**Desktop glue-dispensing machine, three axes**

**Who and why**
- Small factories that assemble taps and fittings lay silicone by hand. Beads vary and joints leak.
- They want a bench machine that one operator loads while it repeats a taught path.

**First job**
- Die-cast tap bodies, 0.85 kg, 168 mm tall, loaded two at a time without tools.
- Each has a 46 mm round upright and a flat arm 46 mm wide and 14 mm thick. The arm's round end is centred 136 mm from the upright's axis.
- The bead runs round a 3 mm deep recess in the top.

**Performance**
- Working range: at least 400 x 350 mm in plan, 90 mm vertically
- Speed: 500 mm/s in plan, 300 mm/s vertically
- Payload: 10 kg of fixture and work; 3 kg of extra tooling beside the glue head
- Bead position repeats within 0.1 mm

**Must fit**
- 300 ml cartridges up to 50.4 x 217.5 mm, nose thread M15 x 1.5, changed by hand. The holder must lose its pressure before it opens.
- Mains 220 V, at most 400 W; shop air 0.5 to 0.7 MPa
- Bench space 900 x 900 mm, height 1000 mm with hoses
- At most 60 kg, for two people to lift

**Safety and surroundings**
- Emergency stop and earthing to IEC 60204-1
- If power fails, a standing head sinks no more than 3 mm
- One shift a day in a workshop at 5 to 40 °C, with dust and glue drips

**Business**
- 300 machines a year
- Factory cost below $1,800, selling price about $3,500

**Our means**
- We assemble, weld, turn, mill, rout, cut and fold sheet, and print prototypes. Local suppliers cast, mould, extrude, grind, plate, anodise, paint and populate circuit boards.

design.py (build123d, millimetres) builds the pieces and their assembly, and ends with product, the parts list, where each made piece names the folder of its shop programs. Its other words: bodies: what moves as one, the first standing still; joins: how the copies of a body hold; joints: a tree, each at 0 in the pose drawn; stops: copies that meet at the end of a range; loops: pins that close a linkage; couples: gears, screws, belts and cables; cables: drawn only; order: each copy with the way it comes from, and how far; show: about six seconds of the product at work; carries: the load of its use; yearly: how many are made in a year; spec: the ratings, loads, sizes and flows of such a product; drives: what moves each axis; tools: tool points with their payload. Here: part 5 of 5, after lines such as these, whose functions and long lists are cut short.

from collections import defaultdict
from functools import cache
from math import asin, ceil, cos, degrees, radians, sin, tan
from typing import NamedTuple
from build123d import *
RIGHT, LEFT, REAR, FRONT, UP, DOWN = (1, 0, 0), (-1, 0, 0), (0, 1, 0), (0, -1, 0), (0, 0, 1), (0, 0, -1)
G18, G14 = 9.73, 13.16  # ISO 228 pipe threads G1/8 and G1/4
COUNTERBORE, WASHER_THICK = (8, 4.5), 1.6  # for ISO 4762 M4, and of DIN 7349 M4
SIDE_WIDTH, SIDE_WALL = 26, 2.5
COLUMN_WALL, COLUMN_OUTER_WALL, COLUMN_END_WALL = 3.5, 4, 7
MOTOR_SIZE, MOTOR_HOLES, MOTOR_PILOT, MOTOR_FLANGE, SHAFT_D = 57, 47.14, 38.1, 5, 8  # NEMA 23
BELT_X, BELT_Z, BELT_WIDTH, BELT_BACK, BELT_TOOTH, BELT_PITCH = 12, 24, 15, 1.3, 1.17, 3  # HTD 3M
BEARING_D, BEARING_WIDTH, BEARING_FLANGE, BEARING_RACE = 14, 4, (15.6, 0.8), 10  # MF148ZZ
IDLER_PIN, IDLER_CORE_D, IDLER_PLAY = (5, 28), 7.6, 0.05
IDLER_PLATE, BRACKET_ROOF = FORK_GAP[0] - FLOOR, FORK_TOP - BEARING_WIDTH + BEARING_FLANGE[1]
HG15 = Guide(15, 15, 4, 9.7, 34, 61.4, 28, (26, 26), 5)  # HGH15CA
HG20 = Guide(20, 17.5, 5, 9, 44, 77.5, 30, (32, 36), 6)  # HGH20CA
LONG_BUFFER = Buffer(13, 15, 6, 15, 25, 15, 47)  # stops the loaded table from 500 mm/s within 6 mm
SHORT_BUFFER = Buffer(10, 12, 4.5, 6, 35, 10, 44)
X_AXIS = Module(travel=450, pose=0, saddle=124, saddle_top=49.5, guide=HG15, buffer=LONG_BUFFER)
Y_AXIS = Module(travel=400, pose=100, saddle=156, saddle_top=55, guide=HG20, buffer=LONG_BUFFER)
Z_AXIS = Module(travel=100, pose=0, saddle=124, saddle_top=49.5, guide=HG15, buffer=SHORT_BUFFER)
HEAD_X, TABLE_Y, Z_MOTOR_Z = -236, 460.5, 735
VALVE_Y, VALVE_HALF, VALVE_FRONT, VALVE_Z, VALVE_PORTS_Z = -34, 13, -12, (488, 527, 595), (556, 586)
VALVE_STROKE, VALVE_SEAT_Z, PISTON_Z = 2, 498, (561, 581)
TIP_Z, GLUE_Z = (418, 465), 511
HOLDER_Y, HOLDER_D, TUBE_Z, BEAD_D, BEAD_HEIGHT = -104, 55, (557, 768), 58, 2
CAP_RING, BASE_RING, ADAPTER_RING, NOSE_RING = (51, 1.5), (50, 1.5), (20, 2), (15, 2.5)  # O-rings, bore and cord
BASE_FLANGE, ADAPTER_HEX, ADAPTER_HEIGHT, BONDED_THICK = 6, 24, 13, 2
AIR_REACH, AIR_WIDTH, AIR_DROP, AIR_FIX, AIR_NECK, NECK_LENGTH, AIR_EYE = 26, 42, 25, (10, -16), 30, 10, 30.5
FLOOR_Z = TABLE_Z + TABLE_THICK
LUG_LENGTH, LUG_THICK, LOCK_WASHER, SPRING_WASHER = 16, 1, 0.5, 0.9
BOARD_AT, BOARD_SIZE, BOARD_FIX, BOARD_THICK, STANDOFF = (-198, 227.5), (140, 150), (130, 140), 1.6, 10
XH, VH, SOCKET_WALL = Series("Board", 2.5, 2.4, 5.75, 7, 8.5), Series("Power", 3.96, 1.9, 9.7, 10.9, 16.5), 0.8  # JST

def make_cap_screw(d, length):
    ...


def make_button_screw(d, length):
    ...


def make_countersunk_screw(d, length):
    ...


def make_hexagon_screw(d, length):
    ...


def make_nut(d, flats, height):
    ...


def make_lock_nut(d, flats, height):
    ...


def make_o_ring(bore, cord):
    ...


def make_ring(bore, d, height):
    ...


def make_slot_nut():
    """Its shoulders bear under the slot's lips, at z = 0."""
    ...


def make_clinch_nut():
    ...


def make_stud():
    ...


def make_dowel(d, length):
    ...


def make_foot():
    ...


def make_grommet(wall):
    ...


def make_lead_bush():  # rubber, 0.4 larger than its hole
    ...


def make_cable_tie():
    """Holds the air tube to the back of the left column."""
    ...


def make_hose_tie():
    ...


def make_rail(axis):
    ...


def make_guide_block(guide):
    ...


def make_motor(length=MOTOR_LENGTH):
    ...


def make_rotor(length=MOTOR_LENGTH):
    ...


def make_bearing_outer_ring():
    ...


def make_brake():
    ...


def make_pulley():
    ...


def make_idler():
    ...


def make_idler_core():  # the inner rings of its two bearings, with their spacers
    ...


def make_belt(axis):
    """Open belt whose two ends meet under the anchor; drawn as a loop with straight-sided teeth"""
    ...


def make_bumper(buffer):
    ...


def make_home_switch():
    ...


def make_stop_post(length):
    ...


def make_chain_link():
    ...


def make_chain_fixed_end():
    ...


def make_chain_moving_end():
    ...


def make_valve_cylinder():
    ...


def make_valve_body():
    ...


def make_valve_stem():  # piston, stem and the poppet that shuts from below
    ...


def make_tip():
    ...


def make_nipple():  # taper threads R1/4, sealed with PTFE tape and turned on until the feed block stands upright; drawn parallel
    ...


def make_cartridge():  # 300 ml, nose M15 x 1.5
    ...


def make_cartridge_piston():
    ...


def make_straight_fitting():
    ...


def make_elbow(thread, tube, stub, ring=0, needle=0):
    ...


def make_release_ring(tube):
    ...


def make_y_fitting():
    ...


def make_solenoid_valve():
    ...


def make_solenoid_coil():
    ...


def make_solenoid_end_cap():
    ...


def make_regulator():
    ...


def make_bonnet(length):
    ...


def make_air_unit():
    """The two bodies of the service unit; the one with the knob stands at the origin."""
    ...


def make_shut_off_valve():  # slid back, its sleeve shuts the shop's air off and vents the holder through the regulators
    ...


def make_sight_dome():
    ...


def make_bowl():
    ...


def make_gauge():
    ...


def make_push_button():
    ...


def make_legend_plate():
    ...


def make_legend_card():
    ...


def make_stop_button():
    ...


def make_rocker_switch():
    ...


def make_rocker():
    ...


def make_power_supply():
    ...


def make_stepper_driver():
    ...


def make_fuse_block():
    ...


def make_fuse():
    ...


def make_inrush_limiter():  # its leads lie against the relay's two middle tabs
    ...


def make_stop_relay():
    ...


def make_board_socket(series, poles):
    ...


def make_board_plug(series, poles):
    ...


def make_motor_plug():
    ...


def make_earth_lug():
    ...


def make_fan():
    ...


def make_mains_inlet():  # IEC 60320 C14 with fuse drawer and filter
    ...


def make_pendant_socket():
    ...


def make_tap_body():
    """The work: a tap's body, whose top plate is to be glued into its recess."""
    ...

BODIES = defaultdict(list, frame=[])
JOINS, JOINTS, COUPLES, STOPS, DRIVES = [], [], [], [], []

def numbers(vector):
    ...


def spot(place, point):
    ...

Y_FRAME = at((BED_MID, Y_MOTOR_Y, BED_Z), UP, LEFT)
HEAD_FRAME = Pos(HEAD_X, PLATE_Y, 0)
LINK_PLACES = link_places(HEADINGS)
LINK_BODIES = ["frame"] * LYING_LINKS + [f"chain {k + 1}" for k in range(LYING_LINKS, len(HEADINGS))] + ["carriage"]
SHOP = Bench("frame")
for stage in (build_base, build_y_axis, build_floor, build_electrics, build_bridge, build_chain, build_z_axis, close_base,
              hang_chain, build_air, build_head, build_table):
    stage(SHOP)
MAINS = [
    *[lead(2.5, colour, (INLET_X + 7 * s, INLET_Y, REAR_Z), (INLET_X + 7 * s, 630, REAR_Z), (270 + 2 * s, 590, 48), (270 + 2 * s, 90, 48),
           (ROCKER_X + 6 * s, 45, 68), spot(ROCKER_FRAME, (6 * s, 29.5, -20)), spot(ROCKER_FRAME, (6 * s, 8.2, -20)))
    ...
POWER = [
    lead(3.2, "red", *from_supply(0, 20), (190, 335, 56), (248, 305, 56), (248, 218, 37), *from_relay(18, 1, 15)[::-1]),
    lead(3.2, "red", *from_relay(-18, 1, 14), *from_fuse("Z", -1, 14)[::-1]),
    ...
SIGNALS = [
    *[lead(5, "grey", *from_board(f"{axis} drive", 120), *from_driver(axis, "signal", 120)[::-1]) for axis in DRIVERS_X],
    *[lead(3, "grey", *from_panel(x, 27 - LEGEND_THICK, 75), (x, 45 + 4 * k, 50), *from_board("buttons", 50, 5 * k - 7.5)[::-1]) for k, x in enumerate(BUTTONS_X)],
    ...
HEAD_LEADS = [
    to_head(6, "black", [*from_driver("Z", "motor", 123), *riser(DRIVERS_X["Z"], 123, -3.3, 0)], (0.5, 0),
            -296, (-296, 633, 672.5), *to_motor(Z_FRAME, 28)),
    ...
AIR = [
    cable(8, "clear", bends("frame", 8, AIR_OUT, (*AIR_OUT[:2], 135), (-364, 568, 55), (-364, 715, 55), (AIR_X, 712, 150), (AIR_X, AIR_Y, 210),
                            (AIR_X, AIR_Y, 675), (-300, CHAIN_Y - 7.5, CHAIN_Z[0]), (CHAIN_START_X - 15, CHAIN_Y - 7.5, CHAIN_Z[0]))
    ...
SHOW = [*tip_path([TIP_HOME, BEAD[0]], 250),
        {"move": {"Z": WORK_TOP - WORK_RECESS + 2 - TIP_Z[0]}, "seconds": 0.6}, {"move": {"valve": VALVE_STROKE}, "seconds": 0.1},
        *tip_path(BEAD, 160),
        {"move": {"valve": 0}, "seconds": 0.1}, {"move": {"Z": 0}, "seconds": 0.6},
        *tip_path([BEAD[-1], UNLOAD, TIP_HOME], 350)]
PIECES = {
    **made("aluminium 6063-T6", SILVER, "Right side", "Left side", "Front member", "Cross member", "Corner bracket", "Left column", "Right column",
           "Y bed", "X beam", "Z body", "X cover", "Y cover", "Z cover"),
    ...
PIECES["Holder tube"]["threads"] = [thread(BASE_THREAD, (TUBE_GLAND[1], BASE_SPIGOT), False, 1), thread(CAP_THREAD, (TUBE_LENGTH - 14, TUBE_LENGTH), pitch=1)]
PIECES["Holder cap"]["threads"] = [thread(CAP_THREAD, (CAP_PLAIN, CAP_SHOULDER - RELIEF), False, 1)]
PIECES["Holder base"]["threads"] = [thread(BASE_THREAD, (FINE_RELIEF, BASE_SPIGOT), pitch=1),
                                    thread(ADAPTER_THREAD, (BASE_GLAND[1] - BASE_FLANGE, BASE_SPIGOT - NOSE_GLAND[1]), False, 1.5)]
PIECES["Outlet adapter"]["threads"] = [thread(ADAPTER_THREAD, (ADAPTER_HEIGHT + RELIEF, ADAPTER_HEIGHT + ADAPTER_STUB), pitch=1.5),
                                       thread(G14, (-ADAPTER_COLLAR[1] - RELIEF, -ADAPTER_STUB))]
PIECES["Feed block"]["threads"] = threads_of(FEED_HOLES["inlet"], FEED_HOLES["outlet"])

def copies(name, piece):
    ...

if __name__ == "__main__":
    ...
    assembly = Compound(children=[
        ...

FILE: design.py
        *copies("Hexagon screw M3x25", make_hexagon_screw(3, 25)),  # Hexagon screw M3x25
        *copies("Cap screw M4x16", make_cap_screw(4, 16)),  # Cap screw M4x16
        *copies("Cap screw M4x20", make_cap_screw(4, 20)),  # Cap screw M4x20
        *copies("Hexagon screw M3x16", make_hexagon_screw(3, 16)),  # Hexagon screw M3x16
        *copies("Cap screw M5x12", make_cap_screw(5, 12)),  # Cap screw M5x12
        *copies("Button screw M4x16", make_button_screw(4, 16)),  # Button screw M4x16
        *copies("Button screw M4x6", make_button_screw(4, 6)),  # Button screw M4x6
        *copies("Button screw M5x12", make_button_screw(5, 12)),  # Button screw M5x12
        *copies("Nut M4", make_nut(4, 7, 3.2)),  # Nut M4
        *copies("Cap screw M4x8", make_cap_screw(4, 8)),  # Cap screw M4x8
        *copies("Button screw M4x25", make_button_screw(4, 25)),  # Button screw M4x25
        *copies("Lock nut M4", make_lock_nut(4, 7, 5)),  # Lock nut M4
        *copies("Button screw M3x10", make_button_screw(3, 10)),  # Button screw M3x10
        *copies("Lock nut M3", make_lock_nut(3, 5.5, 4)),  # Lock nut M3
        *copies("Button screw M4x10", make_button_screw(4, 10)),  # Button screw M4x10
        *copies("Button screw M4x12", make_button_screw(4, 12)),  # Button screw M4x12
        *copies("Cap screw M3x25", make_cap_screw(3, 25)),  # Cap screw M3x25
        *copies("Cap screw M4x40", make_cap_screw(4, 40)),  # Cap screw M4x40
        *copies("Countersunk screw M5x20", make_countersunk_screw(5, 20)),  # Countersunk screw M5x20
        *copies("Countersunk screw M4x20", make_countersunk_screw(4, 20)),  # Countersunk screw M4x20
        *copies("Countersunk screw M5x16", make_countersunk_screw(5, 16)),  # Countersunk screw M5x16
        *copies("Clinch nut", make_clinch_nut()),  # Clinch nut
        *copies("Standoff", make_ring(3, 4.2, STANDOFF)),  # Standoff
        *copies("Flush stud", make_stud()),  # Flush stud
        *copies("Earth stud", make_stud()),  # Earth stud
        *copies("Dowel", make_dowel(6, 16)),  # Dowel
        *copies("Dowel 4x12", make_dowel(4, 12)),  # Dowel 4x12
        *copies("Dowel 6x32", make_dowel(6, 32)),  # Dowel 6x32
        *copies("Thick washer", make_ring(4.3, 12, WASHER_THICK)),  # Thick washer
        *copies("Cap O-ring", make_o_ring(*CAP_RING)),  # Cap O-ring
        *copies("Base O-ring", make_o_ring(*BASE_RING)),  # Base O-ring
        *copies("Adapter O-ring", make_o_ring(*ADAPTER_RING)),  # Adapter O-ring
        *copies("Nose O-ring", make_o_ring(*NOSE_RING)),  # Nose O-ring
        *copies("Idler pin", make_dowel(*IDLER_PIN)),  # Idler pin
        *copies("Idler", make_idler()),  # Idler
        *copies("Idler core", make_idler_core()),  # Idler core
        *copies("Bearing inner ring", make_ring(SHAFT_D, BEARING_RACE, BEARING_WIDTH)),  # Bearing inner ring
        *copies("Bearing outer ring", make_bearing_outer_ring()),  # Bearing outer ring
        *copies("Slot nut", make_slot_nut()),  # Slot nut
        *copies("Panel nut", make_nut(16, 19, 3)),  # Panel nut
        *copies("Regulator nut", make_nut(AIR_NECK, 36, 6)),  # Regulator nut
        *copies("Foot", make_foot()),  # Foot
        *copies("Side grommet", make_grommet(SIDE_WIDTH + COLUMN_WALL)),  # Side grommet
        *copies("Column grommet", make_grommet(COLUMN_WALL)),  # Column grommet
        *copies("Lead bush", make_lead_bush()),  # Lead bush
        *copies("Bonded washer", make_ring(13.7, 20.6, BONDED_THICK)),  # Bonded washer
        *copies("Toothed washer", make_ring(4.3, 8, LOCK_WASHER)),  # Toothed washer
        *copies("Spring washer", make_ring(4.1, 7.6, SPRING_WASHER)),  # Spring washer
        *copies("Hose tie", make_hose_tie()),  # Hose tie
        *copies("Cable tie", make_cable_tie()),  # Cable tie
        *copies("X rail", make_rail(X_AXIS)),  # X rail
        *copies("Z rail", make_rail(Z_AXIS)),  # Z rail
        *copies("Y rail", make_rail(Y_AXIS)),  # Y rail
        *copies("Guide block 15", make_guide_block(HG15)),  # Guide block 15
        *copies("Guide block 20", make_guide_block(HG20)),  # Guide block 20
        *copies("Motor 76", make_motor()),  # Motor 76
        *copies("Rotor 76", make_rotor()),  # Rotor 76
        *copies("Braked motor 76", make_motor()),  # Braked motor 76
        *copies("Braked rotor 76", make_rotor()),  # Braked rotor 76
        *copies("Brake", make_brake()),  # Brake
        *copies("Pulley", make_pulley()),  # Pulley
        *copies("X belt", make_belt(X_AXIS)),  # X belt

        *copies("Y belt", make_belt(Y_AXIS)),  # Y belt
        *copies("Z belt", make_belt(Z_AXIS)),  # Z belt
        *copies("Home switch", make_home_switch()),  # Home switch
        *copies("Bumper 15", make_bumper(LONG_BUFFER)),  # Bumper 15
        *copies("Bumper 6", make_bumper(SHORT_BUFFER)),  # Bumper 6
        *copies("Stop post 25", make_stop_post(LONG_BUFFER.post)),  # Stop post 25
        *copies("Stop post 35", make_stop_post(SHORT_BUFFER.post)),  # Stop post 35
        *copies("Chain link", make_chain_link()),  # Chain link
        *copies("Chain fixed end", make_chain_fixed_end()),  # Chain fixed end
        *copies("Chain moving end", make_chain_moving_end()),  # Chain moving end
        *copies("Valve cylinder", make_valve_cylinder()),  # Valve cylinder
        *copies("Valve body", make_valve_body()),  # Valve body
        *copies("Valve stem", make_valve_stem()),  # Valve stem
        *copies("Dispensing tip", make_tip()),  # Dispensing tip
        *copies("Nipple", make_nipple()),  # Nipple
        *copies("Cartridge", make_cartridge()),  # Cartridge
        *copies("Cartridge piston", make_cartridge_piston()),  # Cartridge piston
        *copies("Straight fitting", make_straight_fitting()),  # Straight fitting
        *copies("Elbow", make_elbow(G18, 6, 6)),  # Elbow
        *copies("Restrictor", make_elbow(G18, 6, 6, ring=3, needle=5)),  # Restrictor
        *copies("Valve elbow", make_elbow(5, 6, 4)),  # Valve elbow
        *copies("Release ring", make_release_ring(6)),  # Release ring
        *copies("Supply elbow", make_elbow(G14, 8, 8, ring=3)),  # Supply elbow
        *copies("Y fitting", make_y_fitting()),  # Y fitting
        *copies("Solenoid valve", make_solenoid_valve()),  # Solenoid valve
        *copies("Solenoid coil", make_solenoid_coil()),  # Solenoid coil
        *copies("Solenoid end cap", make_solenoid_end_cap()),  # Solenoid end cap
        *copies("Regulator", make_regulator()),  # Regulator
        *copies("Regulator knob", make_bonnet(48)),  # Regulator knob
        *copies("Air unit", make_air_unit()),  # Air unit
        *copies("Shut-off valve", make_shut_off_valve()),  # Shut-off valve
        *copies("Air unit knob", make_bonnet(60)),  # Air unit knob
        *copies("Sight dome", make_sight_dome()),  # Sight dome
        *copies("Bowl", make_bowl()),  # Bowl
        *copies("Gauge", make_gauge()),  # Gauge
        *copies("Push button", make_push_button()),  # Push button
        *copies("Stop button", make_stop_button()),  # Stop button
        *copies("Legend plate", make_legend_plate()),  # Legend plate
        *copies("Legend card", make_legend_card()),  # Legend card
        *copies("Rocker switch", make_rocker_switch()),  # Rocker switch
        *copies("Rocker", make_rocker()),  # Rocker
        *copies("Power supply", make_power_supply()),  # Power supply
        *copies("Stepper driver", make_stepper_driver()),  # Stepper driver
        *copies("Stop relay", make_stop_relay()),  # Stop relay
        *copies("Inrush limiter", make_inrush_limiter()),  # Inrush limiter
        *copies("Fuse block", make_fuse_block()),  # Fuse block
        *copies("Fuse 5 A", make_fuse()),  # Fuse 5 A
        *copies("Fuse 2 A", make_fuse()),  # Fuse 2 A
        *copies("Board plug 2", make_board_plug(XH, 2)),  # Board plug 2
        *copies("Board plug 3", make_board_plug(XH, 3)),  # Board plug 3
        *copies("Board plug 4", make_board_plug(XH, 4)),  # Board plug 4
        *copies("Board plug 5", make_board_plug(XH, 5)),  # Board plug 5
        *copies("Board plug 6", make_board_plug(XH, 6)),  # Board plug 6
        *copies("Board plug 8", make_board_plug(XH, 8)),  # Board plug 8
        *copies("Power plug 2", make_board_plug(VH, 2)),  # Power plug 2
        *copies("Power plug 3", make_board_plug(VH, 3)),  # Power plug 3
        *copies("Power plug 4", make_board_plug(VH, 4)),  # Power plug 4
        *copies("Board socket 2", make_board_socket(XH, 2)),  # Board socket 2
        *copies("Board socket 3", make_board_socket(XH, 3)),  # Board socket 3
        *copies("Board socket 4", make_board_socket(XH, 4)),  # Board socket 4
        *copies("Board socket 5", make_board_socket(XH, 5)),  # Board socket 5
        *copies("Board socket 6", make_board_socket(XH, 6)),  # Board socket 6
        *copies("Board socket 8", make_board_socket(XH, 8)),  # Board socket 8
        *copies("Power socket 2", make_board_socket(VH, 2)),  # Power socket 2
        *copies("Power socket 3", make_board_socket(VH, 3)),  # Power socket 3
        *copies("Power socket 4", make_board_socket(VH, 4)),  # Power socket 4
        *copies("Motor plug", make_motor_plug()),  # Motor plug
        *copies("Earth lug", make_earth_lug()),  # Earth lug
        *copies("Fan", make_fan()),  # Fan
        *copies("Mains inlet", make_mains_inlet()),  # Mains inlet
        *copies("Pendant socket", make_pendant_socket()),  # Pendant socket
        *copies("Tap body", make_tap_body()),  # Tap body
    ])

product = {
    "name": "Desktop three-axis dispensing robot",
    "yearly": 300,
    "pieces": PIECES,
    "bodies": dict(BODIES),
    "joins": JOINS,
    "joints": JOINTS,
    "stops": STOPS,
    "loops": [{"between": LINK_BODIES[-2:], "at": numbers(LINK_PLACES[-1].position), "axis": REAR}],
    "couples": COUPLES,
    "drives": DRIVES,
    "tools": [{"on": "Dispensing tip-1", "at": spot(HEAD_FRAME, (0, VALVE_Y, TIP_Z[0])), "payload_kg": 3},
              {"on": "Table-1", "at": [0, TABLE_Y, FLOOR_Z], "payload_kg": 10}],
    # Rails: 220 V 2 A from the fused inlet through both poles of the rocker to the supply. Each earth lead has a stud of its own on the tray:
    #   inlet, supply, front, rear panel and both deck panels; the frame is earthed by bare threads and serrated nuts.
    #   24 V 14.6 A from the supply, on 2.5 mm2 as far as the fuses: 2 A for the motion board, and 5 A for each driver, on 0.75 mm2.
    #   The drivers' feed passes both poles of the stop relay in turn, and between them a 0.25 ohm NTC against inrush; cold, it leaves them over 20 V.
    #   5 V 0.5 A and 3.3 V 0.2 A from the board's own regulators.
    # Motors: X, Y and Z, 3 A each, have a 4.2 A driver and a four-core 6 mm lead; a six-core 5 mm lead takes pulse, direction and enable
    #   to each driver, and its alarm back.
    # Sensors: three home switches on three-core leads, and four buttons on two-core leads, go to 24 V optocoupler inputs. There are no encoders.
    # Stop: its closed contact feeds the relay's coil, the Z brake and the solenoid, which the board's outputs switch by two-core leads.
    #   Pressed, it sets the brake and shuts the glue valve at once. The axes ramp down in 0.15 s, and a capacitor lets the relay cut the drives
    #   after 0.25 to 1 s, whatever the controller does. A wire from the Z fuse reports the drivers' supply: with a welded relay there is no reset.
    # Brake: the board's hardware also sets it when the supply sags to 22 V, the Z driver's supply to 20 V, or that driver gives alarm.
    #   The fan runs from the board's 24 V; the pendant has a four-core lead.
    # Plugs: leads end in keyed plugs at the board and the motors, in plug-in terminals at the drivers, and in lugs at supply, relay, fuses and rocker.
    # Air: 8 mm from shut-off valve and service unit through the chain to the Y fitting; 6 mm to the solenoid valve, the regulator, the cartridge
    #   and the glue valve. The stop leaves the air on, since it holds the glue valve shut.
    #   A one-way restrictor at the regulator's outlet fills the cartridge's holder slowly, and lets it vent freely.
    # Leads are drawn taut, and as one run; each has a spare loop, so that a panel can be laid aside before it is unplugged
    "cables": MAINS + POWER + SIGNALS + HEAD_LEADS + AIR,
    "order": SHOP.steps,
    "show": SHOW,
    "carries": [{"on": ["Table-1"], "newtons": 100}, {"on": ["Tool plate-1"], "newtons": 30}],
    "spec": {"grams": 47000,
             "volts": 220, "watts": 400,
             "loads": [*[{"in": f"Holder {part}-1", "bar": 7} for part in ("tube", "cap")],  # the regulator's highest setting
                       {"on": "Idler pin-1", "newtons": 420, "way": REAR, "at": spot(Y_FRAME, (BELT_X, Y_AXIS.idler_y, BELT_Z))},  # Y stalled
                       {"on": "Pulley bracket-1", "newtons": 300, "way": FRONT, "at": spot(Y_FRAME, (BELT_X, 0, BRACKET_ROOF))},  # its share of that
                       {"on": "End block-1", "newtons": 1100, "way": REAR, "at": spot(Y_FRAME, (0, Y_AXIS.ends_y[0], LONG_BUFFER.z))}],  # Y overrun
             "flows": [{"of": "silicone sealant", "bar": 5, "in": spot(HEAD_FRAME, (0, HOLDER_Y, TUBE_Z[0])),
                        "out": spot(HEAD_FRAME, (0, VALVE_Y, TIP_Z[0] + 3)), "open": {"valve": VALVE_STROKE}, "shut": {"valve": 0}, "bore": 1}]},
}
